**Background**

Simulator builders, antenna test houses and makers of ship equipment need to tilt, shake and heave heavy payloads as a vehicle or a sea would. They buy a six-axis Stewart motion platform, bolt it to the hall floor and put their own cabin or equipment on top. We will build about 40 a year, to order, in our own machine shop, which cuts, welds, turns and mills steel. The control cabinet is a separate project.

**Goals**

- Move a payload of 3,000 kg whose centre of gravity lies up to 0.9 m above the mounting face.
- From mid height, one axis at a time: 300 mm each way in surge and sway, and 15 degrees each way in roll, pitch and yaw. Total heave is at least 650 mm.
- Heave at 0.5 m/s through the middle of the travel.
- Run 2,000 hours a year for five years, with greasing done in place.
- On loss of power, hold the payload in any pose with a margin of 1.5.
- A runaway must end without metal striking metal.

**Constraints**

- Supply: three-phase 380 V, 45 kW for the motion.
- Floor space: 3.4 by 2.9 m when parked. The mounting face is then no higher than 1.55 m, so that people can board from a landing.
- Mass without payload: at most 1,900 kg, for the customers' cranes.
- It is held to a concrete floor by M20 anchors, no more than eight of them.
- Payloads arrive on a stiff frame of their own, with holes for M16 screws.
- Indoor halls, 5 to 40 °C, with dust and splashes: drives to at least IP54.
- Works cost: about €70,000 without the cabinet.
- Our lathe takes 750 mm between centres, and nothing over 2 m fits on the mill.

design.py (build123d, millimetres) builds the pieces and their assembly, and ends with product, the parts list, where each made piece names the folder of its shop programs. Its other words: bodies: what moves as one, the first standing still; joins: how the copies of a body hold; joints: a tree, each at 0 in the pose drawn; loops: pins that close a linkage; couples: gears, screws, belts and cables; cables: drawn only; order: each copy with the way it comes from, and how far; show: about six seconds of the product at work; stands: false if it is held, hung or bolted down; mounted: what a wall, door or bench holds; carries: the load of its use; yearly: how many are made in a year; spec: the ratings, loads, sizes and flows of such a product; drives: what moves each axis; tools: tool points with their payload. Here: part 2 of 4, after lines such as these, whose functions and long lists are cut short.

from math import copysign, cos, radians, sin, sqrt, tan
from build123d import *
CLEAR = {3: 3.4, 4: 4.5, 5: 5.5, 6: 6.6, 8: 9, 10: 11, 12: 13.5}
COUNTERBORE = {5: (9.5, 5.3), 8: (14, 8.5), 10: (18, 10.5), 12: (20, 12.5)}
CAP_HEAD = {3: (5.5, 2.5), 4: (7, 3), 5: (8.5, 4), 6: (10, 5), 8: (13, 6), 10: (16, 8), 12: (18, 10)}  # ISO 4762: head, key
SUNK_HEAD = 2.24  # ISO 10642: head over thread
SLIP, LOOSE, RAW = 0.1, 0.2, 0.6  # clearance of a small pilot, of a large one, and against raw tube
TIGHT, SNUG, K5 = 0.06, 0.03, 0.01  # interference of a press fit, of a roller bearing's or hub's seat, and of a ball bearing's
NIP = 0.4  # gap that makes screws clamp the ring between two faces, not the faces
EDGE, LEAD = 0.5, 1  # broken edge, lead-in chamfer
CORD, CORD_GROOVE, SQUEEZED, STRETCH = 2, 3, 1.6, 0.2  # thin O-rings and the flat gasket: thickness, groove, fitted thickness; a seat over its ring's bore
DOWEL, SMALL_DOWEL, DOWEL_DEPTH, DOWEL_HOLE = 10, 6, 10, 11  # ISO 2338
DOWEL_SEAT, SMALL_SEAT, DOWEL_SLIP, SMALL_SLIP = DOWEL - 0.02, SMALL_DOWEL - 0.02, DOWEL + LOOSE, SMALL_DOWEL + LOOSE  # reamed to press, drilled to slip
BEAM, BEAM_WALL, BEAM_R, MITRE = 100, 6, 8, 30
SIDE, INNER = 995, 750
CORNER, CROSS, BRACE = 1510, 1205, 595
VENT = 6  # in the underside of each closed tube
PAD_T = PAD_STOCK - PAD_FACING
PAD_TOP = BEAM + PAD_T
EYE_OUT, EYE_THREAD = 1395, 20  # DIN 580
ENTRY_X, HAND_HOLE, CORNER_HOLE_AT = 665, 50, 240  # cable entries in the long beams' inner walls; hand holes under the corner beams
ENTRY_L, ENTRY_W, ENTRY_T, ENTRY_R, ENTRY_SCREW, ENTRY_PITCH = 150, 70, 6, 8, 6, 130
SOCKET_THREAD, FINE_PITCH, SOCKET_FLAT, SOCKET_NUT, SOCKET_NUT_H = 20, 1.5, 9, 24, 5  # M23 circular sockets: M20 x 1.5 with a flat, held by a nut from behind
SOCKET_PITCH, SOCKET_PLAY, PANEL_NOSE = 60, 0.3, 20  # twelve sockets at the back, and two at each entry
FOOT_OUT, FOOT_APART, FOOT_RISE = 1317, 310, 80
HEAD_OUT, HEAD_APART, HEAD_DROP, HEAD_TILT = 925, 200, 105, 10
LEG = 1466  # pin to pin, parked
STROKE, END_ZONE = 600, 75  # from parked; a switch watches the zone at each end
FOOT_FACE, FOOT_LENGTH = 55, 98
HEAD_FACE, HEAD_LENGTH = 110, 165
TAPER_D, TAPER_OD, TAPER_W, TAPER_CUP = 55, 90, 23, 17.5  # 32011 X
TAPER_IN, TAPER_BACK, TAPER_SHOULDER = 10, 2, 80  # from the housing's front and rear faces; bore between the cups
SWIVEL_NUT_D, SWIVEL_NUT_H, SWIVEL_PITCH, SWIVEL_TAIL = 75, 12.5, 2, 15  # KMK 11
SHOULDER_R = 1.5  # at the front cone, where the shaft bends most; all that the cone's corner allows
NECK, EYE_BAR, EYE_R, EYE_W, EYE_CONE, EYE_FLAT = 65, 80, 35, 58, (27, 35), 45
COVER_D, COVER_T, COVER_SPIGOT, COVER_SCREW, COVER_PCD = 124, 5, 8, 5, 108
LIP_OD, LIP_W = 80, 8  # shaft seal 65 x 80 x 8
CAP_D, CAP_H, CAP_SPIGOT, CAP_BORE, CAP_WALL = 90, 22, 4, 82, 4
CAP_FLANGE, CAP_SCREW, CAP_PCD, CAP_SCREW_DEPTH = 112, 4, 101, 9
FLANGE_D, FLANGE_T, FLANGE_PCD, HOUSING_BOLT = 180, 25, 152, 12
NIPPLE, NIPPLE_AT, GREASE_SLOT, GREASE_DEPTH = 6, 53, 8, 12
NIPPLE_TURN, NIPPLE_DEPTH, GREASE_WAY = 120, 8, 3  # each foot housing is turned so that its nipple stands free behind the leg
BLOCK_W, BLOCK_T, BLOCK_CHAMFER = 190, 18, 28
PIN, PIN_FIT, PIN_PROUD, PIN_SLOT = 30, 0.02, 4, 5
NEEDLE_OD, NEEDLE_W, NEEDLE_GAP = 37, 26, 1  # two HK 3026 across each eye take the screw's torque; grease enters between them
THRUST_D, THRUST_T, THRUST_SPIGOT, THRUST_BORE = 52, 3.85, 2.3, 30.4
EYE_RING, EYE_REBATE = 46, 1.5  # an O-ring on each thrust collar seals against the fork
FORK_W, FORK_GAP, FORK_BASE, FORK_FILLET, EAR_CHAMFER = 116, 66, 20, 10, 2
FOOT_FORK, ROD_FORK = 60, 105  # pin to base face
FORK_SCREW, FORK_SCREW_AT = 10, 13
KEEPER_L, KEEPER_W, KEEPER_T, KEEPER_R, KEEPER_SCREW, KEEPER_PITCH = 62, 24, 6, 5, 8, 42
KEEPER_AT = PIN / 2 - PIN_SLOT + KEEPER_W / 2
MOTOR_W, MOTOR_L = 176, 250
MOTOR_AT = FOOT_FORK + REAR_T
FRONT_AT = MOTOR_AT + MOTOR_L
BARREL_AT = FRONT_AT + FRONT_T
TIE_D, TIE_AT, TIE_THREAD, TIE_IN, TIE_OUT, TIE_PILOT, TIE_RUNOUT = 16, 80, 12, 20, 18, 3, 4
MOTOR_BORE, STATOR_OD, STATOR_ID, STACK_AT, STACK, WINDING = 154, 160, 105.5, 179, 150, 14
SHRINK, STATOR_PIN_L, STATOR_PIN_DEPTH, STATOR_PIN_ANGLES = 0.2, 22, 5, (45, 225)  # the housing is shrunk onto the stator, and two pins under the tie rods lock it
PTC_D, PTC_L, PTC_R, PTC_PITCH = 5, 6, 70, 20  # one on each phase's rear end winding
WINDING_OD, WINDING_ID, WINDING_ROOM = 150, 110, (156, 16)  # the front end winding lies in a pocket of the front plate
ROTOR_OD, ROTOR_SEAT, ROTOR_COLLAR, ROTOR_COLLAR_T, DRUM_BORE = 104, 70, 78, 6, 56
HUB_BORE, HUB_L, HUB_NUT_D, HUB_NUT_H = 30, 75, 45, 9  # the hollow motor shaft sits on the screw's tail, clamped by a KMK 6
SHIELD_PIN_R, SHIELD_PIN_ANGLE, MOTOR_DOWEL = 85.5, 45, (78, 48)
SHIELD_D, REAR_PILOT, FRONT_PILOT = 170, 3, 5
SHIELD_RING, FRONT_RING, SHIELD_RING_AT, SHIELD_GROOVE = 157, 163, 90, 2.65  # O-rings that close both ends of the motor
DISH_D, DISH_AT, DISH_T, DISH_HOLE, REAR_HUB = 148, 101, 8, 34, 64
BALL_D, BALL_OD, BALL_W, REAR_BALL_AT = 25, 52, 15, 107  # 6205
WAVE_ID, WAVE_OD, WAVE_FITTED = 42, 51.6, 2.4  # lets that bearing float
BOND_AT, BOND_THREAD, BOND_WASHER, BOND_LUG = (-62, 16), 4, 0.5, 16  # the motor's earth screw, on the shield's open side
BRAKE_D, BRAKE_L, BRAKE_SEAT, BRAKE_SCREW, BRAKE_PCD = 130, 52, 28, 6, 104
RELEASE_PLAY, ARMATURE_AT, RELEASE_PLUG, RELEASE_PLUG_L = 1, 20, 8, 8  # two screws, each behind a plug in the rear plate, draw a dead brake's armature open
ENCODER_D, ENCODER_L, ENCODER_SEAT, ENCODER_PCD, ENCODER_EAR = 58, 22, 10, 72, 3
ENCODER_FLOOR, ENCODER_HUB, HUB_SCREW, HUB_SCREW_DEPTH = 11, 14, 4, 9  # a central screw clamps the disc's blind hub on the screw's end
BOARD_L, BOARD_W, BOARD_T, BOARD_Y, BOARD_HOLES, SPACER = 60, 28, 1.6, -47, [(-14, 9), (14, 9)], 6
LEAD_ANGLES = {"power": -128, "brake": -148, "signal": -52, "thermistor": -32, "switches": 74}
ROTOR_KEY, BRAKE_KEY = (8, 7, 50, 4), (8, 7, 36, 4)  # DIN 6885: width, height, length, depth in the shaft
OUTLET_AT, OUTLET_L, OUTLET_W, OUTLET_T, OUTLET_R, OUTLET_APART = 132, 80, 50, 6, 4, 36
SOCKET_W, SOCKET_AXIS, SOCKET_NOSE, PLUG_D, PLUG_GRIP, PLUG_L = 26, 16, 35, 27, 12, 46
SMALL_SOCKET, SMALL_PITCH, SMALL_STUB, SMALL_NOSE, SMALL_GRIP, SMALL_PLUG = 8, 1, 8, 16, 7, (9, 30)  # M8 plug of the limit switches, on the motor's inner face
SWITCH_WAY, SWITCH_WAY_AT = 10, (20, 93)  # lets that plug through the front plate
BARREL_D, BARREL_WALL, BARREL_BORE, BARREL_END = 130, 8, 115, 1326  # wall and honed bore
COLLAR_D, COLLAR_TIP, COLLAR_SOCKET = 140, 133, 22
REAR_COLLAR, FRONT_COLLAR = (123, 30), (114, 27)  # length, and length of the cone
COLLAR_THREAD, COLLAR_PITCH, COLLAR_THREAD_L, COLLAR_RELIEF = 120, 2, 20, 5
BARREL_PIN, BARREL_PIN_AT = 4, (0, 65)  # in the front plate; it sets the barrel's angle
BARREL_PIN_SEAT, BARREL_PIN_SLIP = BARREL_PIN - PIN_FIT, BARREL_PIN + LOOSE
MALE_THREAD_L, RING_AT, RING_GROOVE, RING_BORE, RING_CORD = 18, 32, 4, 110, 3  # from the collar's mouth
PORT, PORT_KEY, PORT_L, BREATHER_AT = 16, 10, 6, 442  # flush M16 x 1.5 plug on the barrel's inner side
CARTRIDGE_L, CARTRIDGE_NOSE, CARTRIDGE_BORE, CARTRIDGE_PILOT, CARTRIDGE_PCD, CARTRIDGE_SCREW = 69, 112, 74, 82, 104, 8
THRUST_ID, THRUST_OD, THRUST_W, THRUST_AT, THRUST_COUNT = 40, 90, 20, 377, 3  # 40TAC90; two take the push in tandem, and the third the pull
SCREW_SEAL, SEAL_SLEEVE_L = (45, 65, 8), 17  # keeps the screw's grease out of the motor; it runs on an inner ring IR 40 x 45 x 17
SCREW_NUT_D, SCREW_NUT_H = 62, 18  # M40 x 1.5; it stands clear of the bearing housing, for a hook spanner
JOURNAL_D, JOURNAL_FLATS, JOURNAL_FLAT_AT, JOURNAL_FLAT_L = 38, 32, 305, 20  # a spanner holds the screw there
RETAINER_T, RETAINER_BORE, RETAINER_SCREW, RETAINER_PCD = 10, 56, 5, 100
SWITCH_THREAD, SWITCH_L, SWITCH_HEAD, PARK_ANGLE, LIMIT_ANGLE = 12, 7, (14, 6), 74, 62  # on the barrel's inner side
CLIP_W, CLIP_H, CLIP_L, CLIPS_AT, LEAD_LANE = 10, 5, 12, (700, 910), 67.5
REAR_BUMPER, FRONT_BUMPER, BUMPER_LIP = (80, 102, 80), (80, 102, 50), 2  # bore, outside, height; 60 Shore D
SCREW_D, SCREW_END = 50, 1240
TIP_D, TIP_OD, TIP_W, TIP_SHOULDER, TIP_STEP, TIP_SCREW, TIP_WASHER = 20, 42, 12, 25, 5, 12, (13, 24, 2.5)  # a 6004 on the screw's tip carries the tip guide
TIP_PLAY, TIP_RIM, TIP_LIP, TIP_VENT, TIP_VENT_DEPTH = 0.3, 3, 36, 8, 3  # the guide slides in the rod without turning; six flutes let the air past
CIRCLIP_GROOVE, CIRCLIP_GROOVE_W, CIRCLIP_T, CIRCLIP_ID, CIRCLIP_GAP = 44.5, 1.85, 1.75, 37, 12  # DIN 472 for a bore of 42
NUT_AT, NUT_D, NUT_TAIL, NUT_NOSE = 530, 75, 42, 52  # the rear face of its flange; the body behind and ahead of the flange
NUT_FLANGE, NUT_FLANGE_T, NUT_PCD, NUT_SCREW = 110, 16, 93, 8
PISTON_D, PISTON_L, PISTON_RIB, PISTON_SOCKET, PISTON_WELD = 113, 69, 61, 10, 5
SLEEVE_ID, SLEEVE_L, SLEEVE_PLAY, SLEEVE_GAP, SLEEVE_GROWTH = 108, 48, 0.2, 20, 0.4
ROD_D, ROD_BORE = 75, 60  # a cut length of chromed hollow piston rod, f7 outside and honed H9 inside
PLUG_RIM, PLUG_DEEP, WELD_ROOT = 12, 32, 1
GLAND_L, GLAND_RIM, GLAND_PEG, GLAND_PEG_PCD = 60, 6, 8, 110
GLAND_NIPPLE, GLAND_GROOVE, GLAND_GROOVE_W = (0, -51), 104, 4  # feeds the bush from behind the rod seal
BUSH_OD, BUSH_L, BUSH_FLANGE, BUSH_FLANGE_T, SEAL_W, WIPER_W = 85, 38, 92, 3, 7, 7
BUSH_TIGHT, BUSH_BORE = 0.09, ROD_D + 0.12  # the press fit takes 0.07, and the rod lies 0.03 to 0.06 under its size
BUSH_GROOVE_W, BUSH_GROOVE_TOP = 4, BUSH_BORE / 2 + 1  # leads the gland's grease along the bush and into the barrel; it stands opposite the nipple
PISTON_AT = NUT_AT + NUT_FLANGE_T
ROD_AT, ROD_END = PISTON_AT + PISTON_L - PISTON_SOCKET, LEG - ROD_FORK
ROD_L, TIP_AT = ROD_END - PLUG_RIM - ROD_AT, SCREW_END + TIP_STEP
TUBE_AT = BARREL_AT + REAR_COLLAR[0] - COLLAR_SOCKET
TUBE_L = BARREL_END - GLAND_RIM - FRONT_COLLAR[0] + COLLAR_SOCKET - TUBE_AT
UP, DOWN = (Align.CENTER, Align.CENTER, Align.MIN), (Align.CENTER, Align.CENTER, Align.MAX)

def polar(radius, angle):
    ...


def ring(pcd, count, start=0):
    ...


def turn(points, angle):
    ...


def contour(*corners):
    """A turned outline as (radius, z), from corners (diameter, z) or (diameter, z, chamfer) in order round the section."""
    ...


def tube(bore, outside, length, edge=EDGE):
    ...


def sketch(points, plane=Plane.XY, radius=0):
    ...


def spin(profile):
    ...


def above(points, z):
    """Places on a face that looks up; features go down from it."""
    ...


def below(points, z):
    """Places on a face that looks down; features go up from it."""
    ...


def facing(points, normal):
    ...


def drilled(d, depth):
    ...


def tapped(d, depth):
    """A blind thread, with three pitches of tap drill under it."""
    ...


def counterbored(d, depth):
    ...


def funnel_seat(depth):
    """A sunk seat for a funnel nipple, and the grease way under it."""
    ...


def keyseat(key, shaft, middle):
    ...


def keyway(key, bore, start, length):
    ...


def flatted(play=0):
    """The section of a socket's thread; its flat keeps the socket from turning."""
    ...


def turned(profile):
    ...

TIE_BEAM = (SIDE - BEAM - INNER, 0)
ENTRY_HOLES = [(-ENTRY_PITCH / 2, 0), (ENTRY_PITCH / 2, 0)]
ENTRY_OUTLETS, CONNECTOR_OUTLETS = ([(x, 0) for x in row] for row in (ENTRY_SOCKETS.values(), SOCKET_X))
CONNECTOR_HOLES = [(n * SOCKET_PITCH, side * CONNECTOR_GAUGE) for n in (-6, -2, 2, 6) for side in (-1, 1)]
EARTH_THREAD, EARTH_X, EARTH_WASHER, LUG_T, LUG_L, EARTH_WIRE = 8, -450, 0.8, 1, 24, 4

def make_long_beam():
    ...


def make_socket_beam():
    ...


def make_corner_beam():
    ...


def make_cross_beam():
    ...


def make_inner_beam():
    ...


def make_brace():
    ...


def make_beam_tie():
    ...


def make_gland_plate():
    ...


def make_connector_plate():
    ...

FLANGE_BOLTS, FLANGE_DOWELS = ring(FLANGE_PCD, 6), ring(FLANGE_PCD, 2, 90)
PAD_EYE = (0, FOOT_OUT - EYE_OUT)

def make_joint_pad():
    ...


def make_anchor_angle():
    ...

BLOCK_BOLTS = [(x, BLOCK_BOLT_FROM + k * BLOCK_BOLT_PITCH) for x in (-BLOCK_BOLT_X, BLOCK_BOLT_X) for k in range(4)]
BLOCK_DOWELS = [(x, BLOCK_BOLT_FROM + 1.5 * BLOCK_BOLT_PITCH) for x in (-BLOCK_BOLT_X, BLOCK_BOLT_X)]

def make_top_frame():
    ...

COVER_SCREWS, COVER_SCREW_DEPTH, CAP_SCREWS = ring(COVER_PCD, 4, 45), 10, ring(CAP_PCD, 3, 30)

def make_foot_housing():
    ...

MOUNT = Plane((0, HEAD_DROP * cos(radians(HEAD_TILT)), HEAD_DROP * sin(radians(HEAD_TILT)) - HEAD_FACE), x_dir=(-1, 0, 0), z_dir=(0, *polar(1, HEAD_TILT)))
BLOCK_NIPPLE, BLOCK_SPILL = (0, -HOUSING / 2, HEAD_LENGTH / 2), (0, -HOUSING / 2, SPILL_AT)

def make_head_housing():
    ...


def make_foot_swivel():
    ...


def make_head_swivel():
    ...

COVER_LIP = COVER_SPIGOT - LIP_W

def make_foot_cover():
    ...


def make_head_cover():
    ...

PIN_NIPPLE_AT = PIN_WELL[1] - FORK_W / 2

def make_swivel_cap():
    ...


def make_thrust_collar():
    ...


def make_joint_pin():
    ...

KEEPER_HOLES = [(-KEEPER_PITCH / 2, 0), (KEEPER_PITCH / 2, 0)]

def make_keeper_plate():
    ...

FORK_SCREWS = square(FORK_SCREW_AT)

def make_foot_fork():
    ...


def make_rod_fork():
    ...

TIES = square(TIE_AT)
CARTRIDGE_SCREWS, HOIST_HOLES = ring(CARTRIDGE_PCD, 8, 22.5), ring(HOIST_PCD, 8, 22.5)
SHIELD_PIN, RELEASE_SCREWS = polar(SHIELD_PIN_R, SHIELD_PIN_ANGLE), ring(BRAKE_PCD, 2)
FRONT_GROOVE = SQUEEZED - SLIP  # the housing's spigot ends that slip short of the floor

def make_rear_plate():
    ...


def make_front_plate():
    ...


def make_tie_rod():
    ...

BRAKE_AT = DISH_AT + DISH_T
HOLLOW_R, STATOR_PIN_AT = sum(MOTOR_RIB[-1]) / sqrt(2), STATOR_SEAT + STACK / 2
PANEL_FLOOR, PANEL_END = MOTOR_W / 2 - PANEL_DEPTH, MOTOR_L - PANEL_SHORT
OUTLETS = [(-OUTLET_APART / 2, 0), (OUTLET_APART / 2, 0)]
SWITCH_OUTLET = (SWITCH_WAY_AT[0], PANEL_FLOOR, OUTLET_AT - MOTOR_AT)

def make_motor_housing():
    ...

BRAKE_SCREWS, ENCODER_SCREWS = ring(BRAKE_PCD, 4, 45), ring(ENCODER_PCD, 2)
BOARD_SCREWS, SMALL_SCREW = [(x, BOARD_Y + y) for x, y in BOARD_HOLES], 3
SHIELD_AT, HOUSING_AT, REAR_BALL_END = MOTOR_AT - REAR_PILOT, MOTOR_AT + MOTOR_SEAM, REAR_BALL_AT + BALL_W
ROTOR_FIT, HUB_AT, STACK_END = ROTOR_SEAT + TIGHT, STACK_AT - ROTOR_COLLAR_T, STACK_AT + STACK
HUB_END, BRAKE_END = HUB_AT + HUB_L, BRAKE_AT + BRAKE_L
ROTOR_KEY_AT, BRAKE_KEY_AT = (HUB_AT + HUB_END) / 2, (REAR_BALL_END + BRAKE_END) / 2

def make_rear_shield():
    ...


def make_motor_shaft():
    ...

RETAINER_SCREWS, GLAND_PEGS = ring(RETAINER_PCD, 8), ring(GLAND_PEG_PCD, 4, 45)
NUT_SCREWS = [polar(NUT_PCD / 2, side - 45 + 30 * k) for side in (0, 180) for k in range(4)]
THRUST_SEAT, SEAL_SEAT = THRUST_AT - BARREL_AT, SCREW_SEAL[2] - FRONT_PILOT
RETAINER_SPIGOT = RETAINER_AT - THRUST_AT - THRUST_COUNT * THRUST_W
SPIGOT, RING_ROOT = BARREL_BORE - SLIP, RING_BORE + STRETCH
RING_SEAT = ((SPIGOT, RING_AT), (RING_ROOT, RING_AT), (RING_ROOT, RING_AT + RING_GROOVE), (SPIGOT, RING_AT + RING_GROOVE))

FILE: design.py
BEARING_HOUSING = contour((SCREW_SEAL[1], -FRONT_PILOT, EDGE), (CARTRIDGE_PILOT - SLIP, -FRONT_PILOT, EDGE), (CARTRIDGE_PILOT - SLIP, NIP), (COLLAR_THREAD, NIP, 1.5), (COLLAR_THREAD, MALE_THREAD_L, 1.5),
                          (SPIGOT, MALE_THREAD_L), *RING_SEAT, (SPIGOT, RING_AT + 9, LEAD), (CARTRIDGE_NOSE, RING_AT + 9), (CARTRIDGE_NOSE, CARTRIDGE_L, EDGE),
                          (THRUST_OD, CARTRIDGE_L, EDGE), (THRUST_OD, THRUST_SEAT), (CARTRIDGE_BORE, THRUST_SEAT), (CARTRIDGE_BORE, THRUST_SEAT - 1),
                          (RETAINER_BORE, THRUST_SEAT - 1), (RETAINER_BORE, SEAL_SEAT), (SCREW_SEAL[1], SEAL_SEAT))
CARTRIDGE_SCREW_DEPTH, RETAINER_SCREW_DEPTH, NUT_SCREW_DEPTH, FORK_SCREW_DEPTH = 17, 9, 20, 19


def make_bearing_housing():
    with BuildPart() as housing:
        spin(BEARING_HOUSING)
        with below(CARTRIDGE_SCREWS, NIP):
            tapped(CARTRIDGE_SCREW, CARTRIDGE_SCREW_DEPTH)
        with above(RETAINER_SCREWS, CARTRIDGE_L):
            tapped(RETAINER_SCREW, RETAINER_SCREW_DEPTH)
    return housing.part


BEARING_RETAINER = contour((CARTRIDGE_BORE + 2, -RETAINER_SPIGOT), (THRUST_OD - SLIP, -RETAINER_SPIGOT, EDGE), (THRUST_OD - SLIP, 0), (CARTRIDGE_NOSE, 0), (CARTRIDGE_NOSE, RETAINER_T, EDGE),
                           (REAR_BUMPER[0] - LOOSE, RETAINER_T), (REAR_BUMPER[0] - LOOSE, RETAINER_T + BUMPER_LIP, EDGE), (RETAINER_BORE, RETAINER_T + BUMPER_LIP, EDGE), (RETAINER_BORE, 0), (CARTRIDGE_BORE + 2, 0))


def make_bearing_retainer():
    with BuildPart() as retainer:
        spin(BEARING_RETAINER)
        with above(RETAINER_SCREWS, RETAINER_T):
            counterbored(RETAINER_SCREW, RETAINER_T)
    return retainer.part


# The barrel is longer than the lathe, so its threaded ends are turned apart and welded to the tube on a mandrel
# Then collars and tube are honed as one bore, which centres the screw's bearings, the nut and the gland, and the end faces are ground square to it.
# The rear thread needs no timing. The bearing housing is screwed in until it lies 0.25 to 0.5 under the collar's face with its holes in line (one hole on is 0.25).
# Its eight screws then draw the collar down on the front plate, over the barrel pin. The tube is drilled from that pin's hole, so plugs and switches lie within 0.5 degrees.
RELIEF_END = COLLAR_THREAD_L + COLLAR_RELIEF
GREASE_AT = NUT_AT + NUT_FLANGE_T / 2  # over the parked nut's nipple
PARK_AT, LIMIT_AT = NUT_AT + END_ZONE, PISTON_AT + PISTON_L + STROKE - END_ZONE  # the switches sense the steel of nut and nut housing, however the rod is turned
SWITCH_PLACES = ((PARK_ANGLE, PARK_AT), (LIMIT_ANGLE, LIMIT_AT))


def collar_profile(length, cone):
    return contour((COLLAR_THREAD + 1, 0), (COLLAR_D, 0, EDGE), (COLLAR_D, length - cone), (COLLAR_TIP, length), (BARREL_D + RAW, length, 0.3), (BARREL_D + RAW, length - COLLAR_SOCKET),
                   (BARREL_BORE, length - COLLAR_SOCKET), (BARREL_BORE, RELIEF_END + 3), (BARREL_BORE + 2, RELIEF_END), (COLLAR_THREAD + 1, RELIEF_END), (COLLAR_THREAD + 1, COLLAR_THREAD_L),
                   (COLLAR_THREAD, COLLAR_THREAD_L), (COLLAR_THREAD, EDGE))


def make_barrel_collar():
    return turned(collar_profile(*FRONT_COLLAR))


def make_breather_collar():
    with BuildPart() as collar:
        spin(collar_profile(*REAR_COLLAR))
        with facing([(0, COLLAR_D / 2, BREATHER_AT - BARREL_AT)], (0, 1, 0)):
            drilled(PORT, COLLAR_D / 4)
        with below([BARREL_PIN_AT], 0):
            drilled(BARREL_PIN_SLIP, DOWEL_HOLE)
    return collar.part


def make_barrel_tube():
    with BuildPart() as barrel:
        with BuildSketch():
            Circle(BARREL_D / 2)
            Circle(BARREL_BORE / 2, mode=Mode.SUBTRACT)
        extrude(amount=TUBE_L)
        for d, (angle, station) in ((PORT, (90, GREASE_AT)), *[(SWITCH_THREAD, place) for place in SWITCH_PLACES]):
            with facing([(*polar(BARREL_D / 2, angle), station - TUBE_AT)], (*polar(1, angle), 0)):
                drilled(d, 2 * BARREL_WALL)
    return barrel.part


# The gland's origin is the face that bears on the collar; z runs into the barrel.
GLAND_END = GLAND_L - GLAND_RIM
BUSH_END = GLAND_END - BUSH_L
SEAL_END = BUSH_END - GLAND_GROOVE_W
SEAL_AT, GLAND_WAY = SEAL_END - SEAL_W, GLAND_RIM + BUSH_END - 1
GLAND = contour((BUSH_OD, -GLAND_RIM, EDGE), (COLLAR_D, -GLAND_RIM, 1.5), (COLLAR_D, 0), (COLLAR_THREAD - 3, 0), (COLLAR_THREAD - 3, COLLAR_RELIEF), (COLLAR_THREAD, COLLAR_RELIEF),
                (COLLAR_THREAD, MALE_THREAD_L, 1.5), (SPIGOT, MALE_THREAD_L), *RING_SEAT, (SPIGOT, GLAND_END + BUMPER_LIP, LEAD), (FRONT_BUMPER[1] + LOOSE, GLAND_END + BUMPER_LIP, EDGE),
                (FRONT_BUMPER[1] + LOOSE, GLAND_END), (BUSH_FLANGE + 0.5, GLAND_END), (BUSH_FLANGE + 0.5, GLAND_END - BUSH_FLANGE_T), (BUSH_OD, GLAND_END - BUSH_FLANGE_T, EDGE),
                (BUSH_OD, BUSH_END), (GLAND_GROOVE, BUSH_END), (GLAND_GROOVE, SEAL_END), (BUSH_OD, SEAL_END),
                (BUSH_OD, SEAL_AT), (ROD_D + 1, SEAL_AT), (ROD_D + 1, WIPER_W - GLAND_RIM), (BUSH_OD, WIPER_W - GLAND_RIM))


def make_gland():
    with BuildPart() as gland:
        spin(GLAND)
        with below(GLAND_PEGS, -GLAND_RIM):  # for a face spanner
            drilled(GLAND_PEG, GLAND_PEG / 2)
        with below([GLAND_NIPPLE], -GLAND_RIM):
            funnel_seat(GLAND_WAY)
    return gland.part


GUIDE_BUSH = contour((BUSH_BORE, 0, EDGE), (BUSH_FLANGE, 0, EDGE), (BUSH_FLANGE, BUSH_FLANGE_T), (BUSH_OD + BUSH_TIGHT, BUSH_FLANGE_T), (BUSH_OD + BUSH_TIGHT, BUSH_L, LEAD), (BUSH_BORE, BUSH_L, LEAD))
# Nut housing and rod plug are bevelled for welds that fill the bevels flush; the rod's chrome is stripped there.
# Then the rod runs in steadies, and the plug's rim and the housing's seats and face are ground true to it.
# The plug is drilled last, in a jig that is pinned to the housing's screw holes and set for a left or a right leg, so that the fork holds the nut's nipple under the grease plug.
ROD_SOCKET, PLUG_SPIGOT, PLUG_OD = ROD_D + SLIP, ROD_BORE - SLIP, ROD_D - SLIP
NUT_HOUSING = contour((NUT_D, 0, LEAD), (SLEEVE_ID - SLIP, 0, LEAD), (SLEEVE_ID - SLIP, SLEEVE_L + SLEEVE_GROWTH), (PISTON_D, SLEEVE_L + SLEEVE_GROWTH), (PISTON_D, PISTON_L, LEAD),
                      (ROD_SOCKET, PISTON_L, PISTON_WELD), (ROD_SOCKET, PISTON_L - PISTON_SOCKET), (PISTON_RIB, PISTON_L - PISTON_SOCKET), (PISTON_RIB, NUT_NOSE + 1), (NUT_D, NUT_NOSE + 1))
ROD_VENT, ROD_VENT_DEPTH = (0, -PISTON_D / 2, NUT_NOSE + 2), (PISTON_D - SCREW_D) / 2  # lets the rod breathe
GUIDE_SLEEVE = contour((SLEEVE_ID, 0), (BARREL_BORE - SLEEVE_PLAY, 0, EDGE), (BARREL_BORE - SLEEVE_PLAY, SLEEVE_L, EDGE), (SLEEVE_ID, SLEEVE_L))
PLUG_WELD = (PLUG_OD - PLUG_SPIGOT) / 2 - WELD_ROOT
ROD_PLUG = contour((0, -PLUG_DEEP), (PLUG_SPIGOT, -PLUG_DEEP, LEAD), (PLUG_SPIGOT, -PLUG_RIM), (PLUG_OD, -PLUG_RIM, PLUG_WELD), (PLUG_OD, 0, 1.5), (0, 0))
# The tip guide's origin is the shoulder of its bearing.
TIP_GUIDE_D, TIP_SEAT, CIRCLIP_END = ROD_BORE - TIP_PLAY, TIP_OD - TIGHT, TIP_W + CIRCLIP_GROOVE_W
TIP_GUIDE_END, TIP_VENTS = CIRCLIP_END + TIP_RIM, ring(TIP_GUIDE_D - 2 * TIP_VENT_DEPTH + TIP_VENT, 6)
TIP_GUIDE = contour((TIP_LIP, -TIP_RIM, EDGE), (TIP_GUIDE_D, -TIP_RIM, 1.5), (TIP_GUIDE_D, TIP_GUIDE_END, 1.5), (TIP_SEAT, TIP_GUIDE_END, EDGE), (TIP_SEAT, CIRCLIP_END), (CIRCLIP_GROOVE, CIRCLIP_END),
                    (CIRCLIP_GROOVE, TIP_W), (TIP_SEAT, TIP_W), (TIP_SEAT, 0), (TIP_LIP, 0))


def make_guide_bush():
    with BuildPart() as bush:
        spin(GUIDE_BUSH)
        Box(BUSH_GROOVE_TOP, BUSH_GROOVE_W, BUSH_L, align=(Align.MIN, Align.CENTER, Align.MIN), mode=Mode.SUBTRACT)
    return bush.part


def make_nut_housing():
    with BuildPart() as housing:
        spin(NUT_HOUSING)
        with below(NUT_SCREWS, 0):
            tapped(NUT_SCREW, NUT_SCREW_DEPTH)
        with facing([ROD_VENT], (0, -1, 0)):
            drilled(VENT, ROD_VENT_DEPTH)
    return housing.part


def make_guide_sleeve():
    with BuildPart() as sleeve:
        spin(GUIDE_SLEEVE)
        Box(SLEEVE_GAP, BARREL_D, SLEEVE_L, align=(Align.CENTER, Align.MIN, Align.MIN), mode=Mode.SUBTRACT)  # lets air past the piston
    return sleeve.part


def make_rod_plug():
    with BuildPart() as plug:
        spin(ROD_PLUG)
        with above(FORK_SCREWS, 0):
            tapped(FORK_SCREW, FORK_SCREW_DEPTH)
        with above([(0, 0)], 0):
            drilled(DOWEL_SEAT, DOWEL_HOLE)
    return plug.part


def make_tip_guide():
    with BuildPart() as guide:
        spin(TIP_GUIDE)
        with above(TIP_VENTS, TIP_GUIDE_END):
            drilled(TIP_VENT, TIP_GUIDE_END + TIP_RIM)
    return guide.part


def make_rear_bumper():
    return turned(tube(*REAR_BUMPER))


def make_front_bumper():
    return turned(tube(*FRONT_BUMPER))


# ================================================================ bought parts
def hex_prism(across_flats, z, height, mode=Mode.ADD):
    with BuildSketch(Plane.XY.offset(z)) as outline:
        RegularPolygon(across_flats / 2, 6, major_radius=False)
    extrude(outline.sketch, amount=height, mode=mode)


def cap_screw(d, length):
    """ISO 4762."""
    head, key = CAP_HEAD[d]
    with BuildPart() as screw:
        spin(contour((0, -length), (d, -length), (d, 0), (head, 0), (head, d, d / 10), (0, d)))
        hex_prism(key, d, -0.55 * d, Mode.SUBTRACT)
    return screw.part


def sunk_screw(d, length):
    with BuildPart() as screw:
        spin(contour((0, -length), (d, -length), (d, -(SUNK_HEAD - 1) * d / 2), (SUNK_HEAD * d, 0), (0, 0)))
        hex_prism(0.6 * d, 0, -0.4 * d, Mode.SUBTRACT)
    return screw.part


def dowel(d, length=2 * DOWEL_DEPTH):
    return turned(contour((0, 0), (d, 0, d / 10), (d, length, d / 10), (0, length)))


TIE_NUT_BODY, TIE_NUT_H = 10.8, 14.9


def make_tie_nut():
    with BuildPart() as nut:
        hex_prism(18, 0, TIE_NUT_BODY)
        revolve(sketch(contour((TIE_THREAD, 0), (21.5, 0, 1.7), (21.5, TIE_NUT_BODY, 1.7), (TIE_THREAD, TIE_NUT_BODY)), Plane.XZ), Axis.Z, mode=Mode.INTERSECT)
        spin(contour((TIE_THREAD, TIE_NUT_BODY), (17, TIE_NUT_BODY), (17, TIE_NUT_H, 1.2), (TIE_THREAD, TIE_NUT_H)))
    return nut.part


def lock_nut(thread, outside, height):
    with BuildPart() as nut:
        spin(contour((thread, 0), (outside - 8, 0), (outside, 2), (outside, height), (thread, height)))
        with PolarLocations(outside / 2, 4):
            Box(6, 7, height, align=UP, mode=Mode.SUBTRACT)
    return nut.part


def parallel_key(key):
    width, height, length, _ = key
    with BuildPart() as feather:
        with BuildSketch(Plane.YZ):
            SlotOverall(length, width, rotation=90)
        extrude(amount=height)
    return feather.part


def o_ring(bore, cord=CORD):
    """Drawn round, into the face that squeezes it."""
    with BuildPart() as seal:
        Torus((bore + cord) / 2, cord / 2)
    return seal.part


def lip_seal(shaft, outside, width):
    """The rim is drawn a little into its seat, and the lip, at z = width, into its shaft."""
    return turned(contour((shaft + 2, 0), (outside + 0.2, 0), (outside + 0.2, width), (outside - 3, width), (outside - 3, 2), (shaft + 5, 2), (shaft + 3, width), (shaft - 0.3, width - 1)))


def bearing_rings(bore, outside, width):
    """Inner ring, and outer ring with the balls, which are drawn as one rib"""
    land, race = bore + 0.3 * (outside - bore), bore + 0.2 * (outside - bore)
    track = [(land, 0), (land, 0.3 * width), (race, 0.4 * width), (race, 0.6 * width), (land, 0.7 * width), (land, width)]
    shield = outside - 0.25 * (outside - bore)
    inner = contour((bore, width), (bore, 0), *track)
    outer = contour((shield, 0.5), (shield, 0), (outside, 0), (outside, width), (shield, width), (shield, width - 0.5), *[(d + 0.1, min(max(z, 0.5), width - 0.5)) for d, z in reversed(track)])
    return turned(inner), turned(outer)


def taper_rings():
    """Cone with its rollers, and cup; the cone's back face is at z = 0."""
    mouth = TAPER_W - TAPER_CUP
    cone = contour((TAPER_D, 0, SHOULDER_R), (70, 0), (70, 2.5), (81, 3), (84, mouth), (75, TAPER_W - 1), (64, TAPER_W - 1), (64, TAPER_W), (TAPER_D, TAPER_W))
    return turned(cone), turned(contour((84.1, mouth), (TAPER_OD, mouth), (TAPER_OD, TAPER_W), (75.1, TAPER_W), (75.1, TAPER_W - 1)))


def make_rod_tube():
    return turned(tube(ROD_BORE, ROD_D, ROD_L))


def make_tip_circlip():
    """As it sits in its groove, without its lugs"""
    with BuildPart() as clip:
        spin(tube(CIRCLIP_ID, CIRCLIP_GROOVE, CIRCLIP_T, 0.1))
        Box(CIRCLIP_GAP, CIRCLIP_GROOVE, CIRCLIP_T, align=(Align.CENTER, Align.MIN, Align.MIN), mode=Mode.SUBTRACT)
    return clip.part


def make_lifting_eye():
    with BuildPart() as eye:
        spin(contour((0, -30), (EYE_THREAD, -30), (EYE_THREAD, 0), (40, 0), (40, 7), (28, 17), (0, 17)))
        with Locations(Location((0, 0, 40), (0, 90, 0))):
            Torus(28, 8)
    return eye.part


def make_grease_nipple():
    with BuildPart() as nipple:
        spin(contour((2, -5), (NIPPLE, -5), (NIPPLE, 5), (4.5, 7), (6.5, 9), (6.5, 10.5), (4, 13), (2, 13)))
        hex_prism(8, 0, 4)
    return nipple.part


def make_funnel_nipple():
    with BuildPart() as nipple:
        spin(contour((2, -5), (NIPPLE, -5), (NIPPLE, 0), (7.5, 0), (7.5, 3), (6, 3), (2, 1)))
    return nipple.part


def port_plug(bore, d=PORT, length=PORT_L, key=PORT_KEY):
    with BuildPart() as plug:
        spin(contour((bore, -length), (d, -length), (d, 0), (bore, 0)))
        hex_prism(key, 0, -4, Mode.SUBTRACT)
    return plug.part


def make_stator():
    """The pins' holes are drilled into its yoke through the housing's, after shrinking."""
    top = STACK + WINDING
    with BuildPart() as stator:
        spin(contour((WINDING_ID, -WINDING, 2), (WINDING_OD, -WINDING, 2), (WINDING_OD, 0), (STATOR_OD, 0), (STATOR_OD, STACK), (WINDING_OD, STACK),
                     (WINDING_OD, top, 2), (WINDING_ID, top, 2), (WINDING_ID, STACK), (STATOR_ID, STACK), (STATOR_ID, 0), (WINDING_ID, 0)))
        for angle in STATOR_PIN_ANGLES:
            with facing([(*polar(STATOR_OD / 2, angle), STACK / 2)], (*polar(1, angle), 0)):
                drilled(SMALL_DOWEL, STATOR_PIN_DEPTH)
    return stator.part


def make_rotor():
    return turned(tube(ROTOR_SEAT, ROTOR_OD, STACK))

BRAKE_DISCS, BRAKE_DISC_D, BRAKE_DISC_T, BRAKE_HUB_D, BRAKE_NOSE, BRAKE_HUB_AT, BRAKE_SCREW_DEPTH = (32, 42), 108, 5, 44, 33, REAR_BALL_END - BRAKE_AT, 14


def make_brake_body():
    """Centred on the shield's hub. Coil, springs, armature and middle plate are drawn as one"""
    bore, room = BRAKE_HUB_D + 2, BRAKE_DISC_D + 2
    slots = [p for z in reversed(BRAKE_DISCS) for p in ((bore, z + BRAKE_DISC_T + LOOSE), (room, z + BRAKE_DISC_T + LOOSE), (room, z - LOOSE), (bore, z - LOOSE))]
    with BuildPart() as brake:
        spin(contour((REAR_HUB, 0, EDGE), (BRAKE_D, 0, EDGE), (BRAKE_D, BRAKE_L, LEAD), (bore, BRAKE_L), *slots, (bore, BRAKE_HUB_AT + 1), (REAR_HUB, BRAKE_HUB_AT + 1)))
        with below(BRAKE_SCREWS, 0):
            tapped(BRAKE_SCREW, BRAKE_SCREW_DEPTH)
        with below(RELEASE_SCREWS, 0):
            drilled(CLEAR[BRAKE_SCREW], ARMATURE_AT)
            drilled(BRAKE_SCREW, BRAKE_DISCS[0])
    return brake.part


def make_brake_disc():
    """Two friction discs on their hub, which slides onto its key by hand; the rear bearing shuts it in."""
    discs = [p for z in BRAKE_DISCS for p in ((BRAKE_HUB_D, z), (BRAKE_DISC_D, z), (BRAKE_DISC_D, z + BRAKE_DISC_T), (BRAKE_HUB_D, z + BRAKE_DISC_T))]
    with BuildPart() as disc:
        spin(contour((BRAKE_SEAT, BRAKE_HUB_AT), (BRAKE_NOSE, BRAKE_HUB_AT), (BRAKE_HUB_D, BRAKE_HUB_AT + 3), *discs, (BRAKE_HUB_D, BRAKE_L), (BRAKE_SEAT, BRAKE_L)))
        keyway(BRAKE_KEY, BRAKE_SEAT, 0, BRAKE_L)
    return disc.part


def make_encoder_body():
    with BuildPart() as encoder:
        with BuildSketch():
            SlotCenterToCenter(ENCODER_PCD, 10)
            with Locations(*ENCODER_SCREWS):
                Circle(CLEAR[SMALL_SCREW] / 2, mode=Mode.SUBTRACT)
            Circle(ENCODER_D / 2 - 1, mode=Mode.SUBTRACT)
        extrude(amount=ENCODER_EAR)
        spin(contour((18, 0), (ENCODER_D, 0), (ENCODER_D, ENCODER_L, LEAD), (2 * HUB_SCREW, ENCODER_L), (2 * HUB_SCREW, ENCODER_L - 2), (18, ENCODER_L - 2), (18, 10), (46, 10), (46, 6), (18, 6)))
    return encoder.part


def make_encoder_disc():
    return turned(contour((ENCODER_SEAT, 1), (17, 1), (17, 7), (44, 7), (44, 9), (17, 9), (17, ENCODER_HUB), (CLEAR[HUB_SCREW], ENCODER_HUB), (CLEAR[HUB_SCREW], ENCODER_FLOOR), (ENCODER_SEAT, ENCODER_FLOOR)))


SCREW_AT, THRUST_END, TIP_END = DISH_AT - ENCODER_FLOOR, THRUST_AT + THRUST_COUNT * THRUST_W, TIP_AT + TIP_W + SLIP  # the tip's washer is clamped on the screw's end, and shuts the pressed bearing in
SEAL_SLEEVE_AT = THRUST_AT - SEAL_SLEEVE_L
HUB_THREAD, THRUST_THREAD, TIP_DEPTH = (BRAKE_END, HUB_AT + 3), (SEAL_SLEEVE_AT - SCREW_NUT_H - 2, SEAL_SLEEVE_AT + 2), 25


def make_ball_screw():
    """With its ends machined to order: the tail carries rotor, brake and encoder. The ball track isn't drawn"""
    tip, hub, encoder, ball, brake = TIP_D + K5, HUB_BORE - PIN_FIT, ENCODER_SEAT - SNUG, BALL_D + K5, BRAKE_SEAT - PIN_FIT
    with BuildPart() as screw:
        spin(contour((0, SCREW_AT), (encoder, SCREW_AT, EDGE), (encoder, REAR_BALL_AT - 2), (ball, REAR_BALL_AT - 2, LEAD), (ball, REAR_BALL_END + EDGE), (brake, REAR_BALL_END + EDGE, EDGE), (brake, BRAKE_END),
                     (HUB_BORE, BRAKE_END), (HUB_BORE, HUB_THREAD[1]), (hub, HUB_THREAD[1]), (hub, HUB_END), (JOURNAL_D, HUB_END), (JOURNAL_D, THRUST_THREAD[0]), (THRUST_ID, THRUST_THREAD[0], EDGE),
                     (THRUST_ID, THRUST_END), (SCREW_D, THRUST_END), (SCREW_D, SCREW_END), (TIP_SHOULDER, SCREW_END), (TIP_SHOULDER, TIP_AT), (tip, TIP_AT), (tip, TIP_END, EDGE), (0, TIP_END)))
        keyseat(ROTOR_KEY, HUB_BORE, ROTOR_KEY_AT)
        keyseat(BRAKE_KEY, BRAKE_SEAT, BRAKE_KEY_AT)
        with Locations(*[(0, side * (JOURNAL_FLATS + JOURNAL_D) / 2, JOURNAL_FLAT_AT) for side in (1, -1)]):
            Box(JOURNAL_D, JOURNAL_D, JOURNAL_FLAT_L, align=UP, mode=Mode.SUBTRACT)
        with above([(0, 0)], TIP_END):
            tapped(TIP_SCREW, TIP_DEPTH)
        with below([(0, 0)], SCREW_AT):
            tapped(HUB_SCREW, HUB_SCREW_DEPTH)
    return screw.part


NUT_PORT = (0, NUT_FLANGE / 2, NUT_FLANGE_T / 2)


def make_ball_nut():
    bore, nose = SCREW_D + SLIP, NUT_FLANGE_T + NUT_NOSE
    with BuildPart() as nut:
        spin(contour((bore, -NUT_TAIL), (NUT_D, -NUT_TAIL, LEAD), (NUT_D, 0), (NUT_FLANGE, 0, EDGE), (NUT_FLANGE, NUT_FLANGE_T), (NUT_D - SLIP / 2, NUT_FLANGE_T), (NUT_D - SLIP / 2, nose, LEAD), (bore, nose)))
        with below(NUT_SCREWS, 0):
            counterbored(NUT_SCREW, NUT_FLANGE_T)
        with facing([NUT_PORT], (0, 1, 0)):
            funnel_seat(NUT_FLANGE / 2)
    return nut.part


def make_limit_switch():
    with BuildPart() as switch:
        Cylinder(SWITCH_THREAD / 2, SWITCH_L, align=DOWN)
        hex_prism(SWITCH_HEAD[0], 0, SWITCH_HEAD[1])
    return switch.part


def make_lead_clip():
    """Its origin is on the barrel's axis."""
    with BuildPart() as clip:
        with BuildSketch():
            with Locations((BARREL_D / 2, 0)):
                RectangleRounded(2 * CLIP_H, CLIP_W, 3)
            with Locations((LEAD_LANE, 0)):
                Circle(LEAD_D["switch"] / 2, mode=Mode.SUBTRACT)
            Circle(BARREL_D / 2, mode=Mode.SUBTRACT)
        extrude(amount=CLIP_L / 2, both=True)
    return clip.part


def make_board_spacer():
    with BuildPart() as spacer:
        hex_prism(5.5, 0, SPACER)
        Cylinder(SMALL_SCREW / 2, 6, align=DOWN)
        with above([(0, 0)], SPACER):
            drilled(SMALL_SCREW, SPACER - 1)
    return spacer.part


CABLE = {"power": 13, "signal": 9}
LEAD_D = {"motor": 3.6, "brake": 3, "encoder": 4, "sensor": 3, "switch": 3, "wire": 1.2}
M23, M23_BORE, SOCKET_STUB = 23, 17, ENTRY_T + SOCKET_NUT_H
SMALL_AXIS = SWITCH_WAY_AT[1] - PANEL_FLOOR


def make_angled_socket():
    """Stands on z = 0; its M23 x 1 nose points to +y."""
    with BuildPart() as socket:
        with BuildSketch():
            RectangleRounded(SOCKET_W, SOCKET_W, 5)
        extrude(amount=SOCKET_AXIS + SOCKET_W / 2)
        chamfer(socket.edges().group_by(Axis.Z)[-1], 3)
        extrude(flatted(), amount=-SOCKET_STUB)
        with facing([(0, SOCKET_NOSE, SOCKET_AXIS)], (0, 1, 0)):
            Cylinder(M23 / 2, SOCKET_NOSE, align=DOWN)
            drilled(M23_BORE, 10)
    return socket.part


def make_plug():
    return turned(contour((M23, 0), (PLUG_D, 0, EDGE), (PLUG_D, 18, EDGE), (PLUG_D - 3, 18), (PLUG_D - 3, PLUG_L - 12), (PLUG_D - 1, PLUG_L - 12), (PLUG_D - 1, PLUG_L - 4), (M23_BORE, PLUG_L), (0, PLUG_L),
                          (0, PLUG_GRIP), (M23, PLUG_GRIP)))


def make_panel_socket():
    with BuildPart() as socket:
        spin(contour((0, 0), (SOCKET_W, 0), (SOCKET_W, 4), (M23, 4), (M23, PANEL_NOSE), (M23_BORE, PANEL_NOSE), (M23_BORE, 8), (0, 8)))
        extrude(flatted(), amount=-SOCKET_STUB)
    return socket.part


def make_socket_nut():
    with BuildPart() as nut:
        hex_prism(SOCKET_NUT, 0, SOCKET_NUT_H)
        Hole(SOCKET_THREAD / 2)
    return nut.part


def make_switch_socket():
    """Stands on z = 0; its head swivels, and is set with its M8 x 1 nose to +y."""
    with BuildPart() as socket:
        Cylinder(SMALL_SOCKET / 2, SMALL_STUB, align=DOWN)
        hex_prism(SMALL_SOCKET + 3, 0, 2 * SMALL_AXIS - 1)
        with facing([(0, SMALL_NOSE, SMALL_AXIS)], (0, 1, 0)):
            Cylinder(SMALL_SOCKET / 2, SMALL_NOSE, align=DOWN)
    return socket.part


def make_switch_plug():
    d, length = SMALL_PLUG
    return turned(contour((SMALL_SOCKET, 0), (d, 0), (d, length, LEAD), (0, length), (0, SMALL_GRIP), (SMALL_SOCKET, SMALL_GRIP)))


def earth_lug(thread, length):
    with BuildPart() as lug:
        with BuildSketch():
            Circle(thread)
            Rectangle(length, EARTH_WIRE + 1, align=(Align.MIN, Align.CENTER))
            Circle(thread / 2 + 0.2, mode=Mode.SUBTRACT)
        extrude(amount=LUG_T)
        with facing([(length, 0, EARTH_WIRE / 2 + LUG_T + 0.3)], (1, 0, 0)):
            Cylinder(EARTH_WIRE / 2 + LUG_T, length / 2, align=DOWN)
    return lug.part


def lock_washer(thread, thickness):
    """Pressed flat, without its teeth"""
    return turned(tube(thread + 0.4, min(2 * thread, thread + 7), thickness, 0.1))


def make_wave_spring():
    """At its fitted height, without its waves"""
    return turned(tube(WAVE_ID, WAVE_OD, WAVE_FITTED, 0.1))


# ================================================================ places
SIDES = [Rot(0, 0, 120 * k) for k in range(3)]
CORNERS = [Rot(0, 0, 60 + 120 * k) for k in range(3)]
FLIP = Rot(180, 0, 0)
FOOT_Z = PAD_TOP + FOOT_RISE
FOOT_XY = turn([(FOOT_APART / 2, -FOOT_OUT)], -60)[0]
HEAD_Z = FOOT_Z + sqrt(LEG**2 - (FOOT_XY[0] + HEAD_APART / 2) ** 2 - (FOOT_XY[1] + HEAD_OUT) ** 2)
TOP_Z = HEAD_Z + HEAD_DROP


def frame(origin, y, z):
    return Plane(origin, x_dir=y.cross(z), z_dir=z).location


def leg_frames(side, hand):
    """One leg's frames; hand is 1 for the left leg of a side and -1 for the right one. Sockets and keepers face outward."""
    def world(x, y, z):
        return Vector(hand * x, y, z).rotate(Axis.Z, 120 * side)

    foot, head, up = world(*FOOT_XY, FOOT_Z), world(-HEAD_APART / 2, -HEAD_OUT, HEAD_Z), Vector(0, 0, 1)
    along, inward = (head - foot).normalized(), world(0, *polar(1, HEAD_TILT))
    foot_pin, head_pin = up.cross(along).normalized() * hand, inward.cross(along).normalized() * hand
    return {"leg": frame(foot, foot_pin, along), "foot housing": frame(foot, world(0, 1, 0).rotate(Axis.Z, (NIPPLE_TURN - 60) * hand), -up), "foot swivel": frame(foot, foot_pin, -up),
            "head fork": frame(head, head_pin, -along), "head swivel": frame(head, head_pin, inward), "head housing": frame(head, world(0, *polar(1, 90 + HEAD_TILT)), inward)}


HANDS = [(side, hand) for side in range(3) for hand in (1, -1)]
LEGS, FOOT_HOUSINGS, FOOT_SWIVELS, HEAD_FORKS, HEAD_SWIVELS, HEAD_HOUSINGS = zip(*[leg_frames(*which).values() for which in HANDS])
# The twelve joints: six feet, then six heads.
FORKS, SWIVELS = LEGS + HEAD_FORKS, FOOT_SWIVELS + HEAD_SWIVELS
FRONTS = [h * Pos(0, 0, FOOT_FACE) for h in FOOT_HOUSINGS] + [h * Pos(0, 0, HEAD_FACE) for h in HEAD_HOUSINGS]
REARS = [h * Pos(0, 0, FOOT_LENGTH if k < 6 else HEAD_LENGTH) for k, h in enumerate(FRONTS)]
TAPERS = [p for front, rear in zip(FRONTS, REARS) for p in (front * Pos(0, 0, TAPER_IN), rear * Pos(0, 0, -TAPER_BACK) * FLIP)]
KEEPER_SIDE = Rot(90, 0, 0)  # z toward the keeper, y toward the fork's base
KEEPERS = [f * KEEPER_SIDE * Pos(0, KEEPER_AT, FORK_W / 2) for f in FORKS]
OUTLET = Pos(0, -MOTOR_W / 2 - SQUEEZED, OUTLET_AT) * KEEPER_SIDE
INNER_SIDE = Rot(90, 180, 0)  # z toward the leg's inner side, y along the leg
SWITCH_SOCKET = Pos(0, 0, MOTOR_AT) * Pos(SWITCH_OUTLET) * INNER_SIDE
GLAND_PLACE = Pos(0, 0, BARREL_END - GLAND_RIM) * FLIP
BOARD = Pos(0, BOARD_Y, DISH_AT - SPACER) * Rot(0, 180, 0)
PTC_ANGLES = [LEAD_ANGLES["thermistor"] + PTC_PITCH * k for k in range(3)]
BOND = Pos(*BOND_AT, DISH_AT) * Rot(0, 0, -90) * FLIP
SOCKET_SIDE = 1


def on_legs(z, place=Pos()):
    return [leg * Pos(0, 0, z) * place for leg in LEGS]


def each(frames, points, z, way=Pos()):
    return [f * Pos(x, y, z) * way for f in frames for x, y in points]


def beams(frames, outer):
    return [f * Pos(0, BEAM / 2 - outer, BEAM / 2) for f in frames]


ENTRIES = [SIDES[side] * Pos(-hand * ENTRY_X, BEAM - SIDE, BEAM / 2) * Rot(-90, 0, 0) * Rot(0, 0, 90 - 90 * hand) for side, hand in HANDS]


def on_socket_wall(x):
    return SIDES[SOCKET_SIDE] * Pos(x, -SIDE, BEAM / 2) * Rot(90, 0, 0)


def on_barrel(angle, station, radius=BARREL_D / 2):
    """z points out of the barrel, x to its rear."""
    return Rot(0, 0, angle) * Pos(radius, 0, station) * Rot(0, 90, 0)


def put(piece, places):
    return [place * piece for place in places]


if __name__ == "__main__":
    pads = [c * Pos(0, -FOOT_OUT, BEAM) for c in CORNERS]
    mounts = [f * MOUNT.location for f in FRONTS[6:]]
    outlets = [leg * OUTLET for leg in LEGS]
    cone, cup = taper_rings()
    ball_inner, ball_outer = bearing_rings(BALL_D, BALL_OD, BALL_W)
    thrust_inner, thrust_outer = bearing_rings(THRUST_ID, THRUST_OD, THRUST_W)
    tip_inner, tip_outer = bearing_rings(TIP_D, TIP_OD, TIP_W)
    screw_bearings = [leg * Pos(0, 0, THRUST_AT + k * THRUST_W) for leg in LEGS for k in range(THRUST_COUNT)]
    fork_floor = COUNTERBORE[FORK_SCREW][1] - FORK_BASE
    angled_socket, plug, panel_socket, limit_switch = make_angled_socket(), make_plug(), make_panel_socket(), make_limit_switch()
    plug_place = Pos(0, SOCKET_NOSE - PLUG_GRIP, SOCKET_AXIS) * Rot(-90, 0, 0)
    connectors = [on_socket_wall(0)]
    eye_faces = [s * Rot(way, 0, 0) * Pos(0, 0, EYE_W / 2) for s in SWIVELS for way in (90, -90)]
    glands = [leg * GLAND_PLACE for leg in LEGS]
    assembly = Compound(children=[
        *put(make_long_beam(), beams([s for k, s in enumerate(SIDES) if k != SOCKET_SIDE], SIDE)),  # Long beam
        *put(make_socket_beam(), beams([SIDES[SOCKET_SIDE]], SIDE)),  # Socket beam
        *put(make_corner_beam(), beams(CORNERS, CORNER)),  # Corner beam
        *put(make_cross_beam(), beams(CORNERS, CROSS)),  # Cross beam
        *put(make_inner_beam(), beams(SIDES, INNER)),  # Inner beam
        *put(make_brace(), beams(CORNERS, BRACE)),  # Brace
        *put(make_beam_tie(), [s * Pos(0, -INNER - TIE_BEAM[0] / 2, BEAM / 2) * Rot(0, 0, 90) for s in SIDES]),  # Beam tie
        *put(make_joint_pad(), pads),  # Joint pad
        *put(make_anchor_angle(), [c * Pos(0, -CORNER, 0) for c in CORNERS]),  # Anchor angle
        *put(make_lifting_eye(), each(pads, [PAD_EYE], PAD_T)),  # Lifting eye
        *put(make_gland_plate(), ENTRIES),  # Gland plate
        *put(cap_screw(ENTRY_SCREW, 12), each(ENTRIES, ENTRY_HOLES, ENTRY_T)),  # Gland plate screw
        *put(panel_socket, each(ENTRIES, ENTRY_OUTLETS[:1], ENTRY_T)),  # Entry power socket
        *put(panel_socket, each(ENTRIES, ENTRY_OUTLETS[1:], ENTRY_T)),  # Entry signal socket
        *put(plug, each(ENTRIES, ENTRY_OUTLETS[:1], ENTRY_T + PANEL_NOSE - PLUG_GRIP)),  # Entry power plug
        *put(plug, each(ENTRIES, ENTRY_OUTLETS[1:], ENTRY_T + PANEL_NOSE - PLUG_GRIP)),  # Entry signal plug
        *put(make_connector_plate(), connectors),  # Connector plate
        *put(cap_screw(ENTRY_SCREW, 12), each(connectors, CONNECTOR_HOLES, ENTRY_T)),  # Connector plate screw
        *put(panel_socket, each(connectors, CONNECTOR_OUTLETS[0::2], ENTRY_T)),  # Base power socket
        *put(panel_socket, each(connectors, CONNECTOR_OUTLETS[1::2], ENTRY_T)),  # Base signal socket
        *put(make_socket_nut(), each(outlets, OUTLETS, 0, FLIP) + each(ENTRIES, ENTRY_OUTLETS, 0, FLIP) + each(connectors, CONNECTOR_OUTLETS, 0, FLIP)),  # Socket nut
        on_socket_wall(EARTH_X) * lock_washer(EARTH_THREAD, EARTH_WASHER),  # Earth lock washer-1
        on_socket_wall(EARTH_X) * Pos(0, 0, EARTH_WASHER) * earth_lug(EARTH_THREAD, LUG_L),  # Earth lug-1
        on_socket_wall(EARTH_X) * Pos(0, 0, EARTH_WASHER + LUG_T) * cap_screw(EARTH_THREAD, 12),  # Earth screw-1
        *put(make_top_frame(), [Pos(0, 0, TOP_Z)]),  # Top frame

        *put(make_foot_housing(), FRONTS[:6]),  # Foot housing
        *put(make_head_housing(), FRONTS[6:]),  # Head housing
        *put(dowel(DOWEL), each(FRONTS[:6], FLANGE_DOWELS, FLANGE_T - DOWEL_DEPTH) + each(mounts, BLOCK_DOWELS, -DOWEL_DEPTH)),  # Housing dowel
        *put(cap_screw(HOUSING_BOLT, 30), each(FRONTS[:6], FLANGE_BOLTS, COUNTERBORE[HOUSING_BOLT][1], FLIP)),  # Foot bolt
        *put(cap_screw(HOUSING_BOLT, 35), each(mounts, BLOCK_BOLTS, -BLOCK_T, FLIP)),  # Head bolt
        *put(make_foot_swivel(), FOOT_SWIVELS),  # Foot swivel
        *put(make_head_swivel(), HEAD_SWIVELS),  # Head swivel
        *put(cone, TAPERS),  # Swivel bearing cone
        *put(cup, TAPERS),  # Swivel bearing cup
        *put(lock_nut(TAPER_D, SWIVEL_NUT_D, SWIVEL_NUT_H), [r * Pos(0, 0, -TAPER_BACK) for r in REARS]),  # Swivel lock nut
        *put(make_foot_cover(), FRONTS[:6]),  # Foot cover
        *put(make_head_cover(), FRONTS[6:]),  # Head cover
        *put(lip_seal(NECK, LIP_OD, LIP_W), [f * Pos(0, 0, COVER_LIP) for f in FRONTS]),  # Swivel seal
        *put(sunk_screw(COVER_SCREW, 12), each(FRONTS, COVER_SCREWS, -COVER_T, FLIP)),  # Cover screw
        *put(make_swivel_cap(), REARS),  # Swivel cap
        *put(cap_screw(CAP_SCREW, 10), each(REARS, CAP_SCREWS, CAP_WALL)),  # Cap screw
        *put(make_grease_nipple(), each(FRONTS[:6], [(0, NIPPLE_AT)], -COVER_T, FLIP) + [f * Pos(BLOCK_NIPPLE) * Rot(90, 0, 0) for f in FRONTS[6:]]),  # Grease nipple
        *put(turned(tube(PIN + PIN_FIT, NEEDLE_OD, NEEDLE_W)), [e * Pos(0, 0, (NEEDLE_GAP - EYE_W) / 2) for e in eye_faces]),  # Needle bearing
        *put(make_thrust_collar(), eye_faces),  # Thrust collar
        *put(o_ring(EYE_RING + STRETCH), [e * Pos(0, 0, THRUST_T - EYE_REBATE + CORD / 2) for e in eye_faces]),  # Eye O-ring
        *put(make_foot_fork(), LEGS),  # Foot fork
        *put(make_rod_fork(), HEAD_FORKS),  # Rod fork
        *put(cap_screw(FORK_SCREW, 25), each(LEGS, FORK_SCREWS, FOOT_FORK + fork_floor, FLIP)),  # Foot fork screw
        *put(cap_screw(FORK_SCREW, 25), each(HEAD_FORKS, FORK_SCREWS, ROD_FORK + fork_floor, FLIP)),  # Rod fork screw
        *put(dowel(DOWEL), on_legs(FOOT_FORK - DOWEL_DEPTH) + on_legs(ROD_END - DOWEL_DEPTH)),  # Fork dowel
        *put(make_joint_pin(), [f * KEEPER_SIDE for f in FORKS]),  # Joint pin
        *put(make_grease_nipple(), [f * KEEPER_SIDE * Pos(0, 0, PIN_NIPPLE_AT) * FLIP for f in FORKS]),  # Pin nipple
        *put(make_keeper_plate(), KEEPERS),  # Keeper plate
        *put(cap_screw(KEEPER_SCREW, 16), each(KEEPERS, KEEPER_HOLES, KEEPER_T)),  # Keeper screw

        *put(make_rear_plate(), on_legs(FOOT_FORK)),  # Rear plate
        *put(make_motor_housing(), on_legs(MOTOR_AT)),  # Motor housing
        *put(make_front_plate(), on_legs(FRONT_AT)),  # Front plate
        *put(make_tie_rod(), each(LEGS, TIES, FRONT_AT)),  # Tie rod
        *put(make_tie_nut(), each(LEGS, TIES, FOOT_FORK, FLIP)),  # Tie rod nut
        *put(port_plug(0, RELEASE_PLUG, RELEASE_PLUG_L, RELEASE_PLUG / 2), each(LEGS, RELEASE_SCREWS, FOOT_FORK, FLIP)),  # Release plug
        *put(dowel(SMALL_DOWEL), each(LEGS, [MOTOR_DOWEL], FRONT_AT - DOWEL_DEPTH)),  # Block dowel
        *put(dowel(BARREL_PIN), each(LEGS, [BARREL_PIN_AT], BARREL_AT - DOWEL_DEPTH)),  # Barrel pin
        *put(make_stator(), on_legs(STACK_AT)),  # Stator
        *put(dowel(SMALL_DOWEL, STATOR_PIN_L), [leg * on_barrel(a, MOTOR_AT + STATOR_PIN_AT, HOLLOW_R - STATOR_PIN_L) for leg in LEGS for a in STATOR_PIN_ANGLES]),  # Stator pin
        *put(turned(contour((0, 0), (PTC_D, 0), (PTC_D, PTC_L, EDGE), (0, PTC_L))), each(LEGS, [polar(PTC_R, a) for a in PTC_ANGLES], STACK_AT - WINDING, FLIP)),  # Thermistor
        *put(make_rotor(), on_legs(STACK_AT)),  # Rotor
        *put(make_motor_shaft(), LEGS),  # Motor shaft
        *put(parallel_key(ROTOR_KEY), on_legs(ROTOR_KEY_AT, Pos(HUB_BORE / 2 - ROTOR_KEY[3], 0, 0))),  # Rotor key
        *put(lock_nut(HUB_BORE, HUB_NUT_D, HUB_NUT_H), on_legs(HUB_AT, FLIP)),  # Rotor lock nut
        *put(make_rear_shield(), LEGS),  # Rear shield
        *put(dowel(SMALL_DOWEL), each(LEGS, [SHIELD_PIN], HOUSING_AT - DOWEL_DEPTH)),  # Shield pin
        *put(o_ring(SHIELD_RING), [leg * Pos(0, 0, z) for leg in LEGS for z in (SHIELD_RING_AT + SHIELD_GROOVE / 2, SHIELD_AT - SQUEEZED + CORD / 2)]),  # Shield O-ring
        *put(o_ring(FRONT_RING), on_legs(FRONT_AT + FRONT_PILOT + FRONT_GROOVE - CORD / 2)),  # Front O-ring
        *put(lock_washer(BOND_THREAD, BOND_WASHER), [leg * BOND for leg in LEGS]),  # Motor earth washer
        *put(earth_lug(BOND_THREAD, BOND_LUG), [leg * BOND * Pos(0, 0, BOND_WASHER) for leg in LEGS]),  # Motor earth lug
        *put(cap_screw(BOND_THREAD, 8), [leg * BOND * Pos(0, 0, BOND_WASHER + LUG_T) for leg in LEGS]),  # Motor earth screw
        *put(make_wave_spring(), on_legs(REAR_BALL_AT - WAVE_FITTED)),  # Wave spring
        *put(ball_inner, on_legs(REAR_BALL_AT)),  # Motor bearing inner ring
        *put(ball_outer, on_legs(REAR_BALL_AT)),  # Motor bearing outer ring
        *put(make_brake_body(), on_legs(BRAKE_AT)),  # Brake body
        *put(make_brake_disc(), on_legs(BRAKE_AT)),  # Brake disc
        *put(parallel_key(BRAKE_KEY), on_legs(BRAKE_KEY_AT, Pos(BRAKE_SEAT / 2 - BRAKE_KEY[3], 0, 0))),  # Brake key
        *put(cap_screw(BRAKE_SCREW, 20), each(LEGS, BRAKE_SCREWS, DISH_AT, FLIP)),  # Brake screw
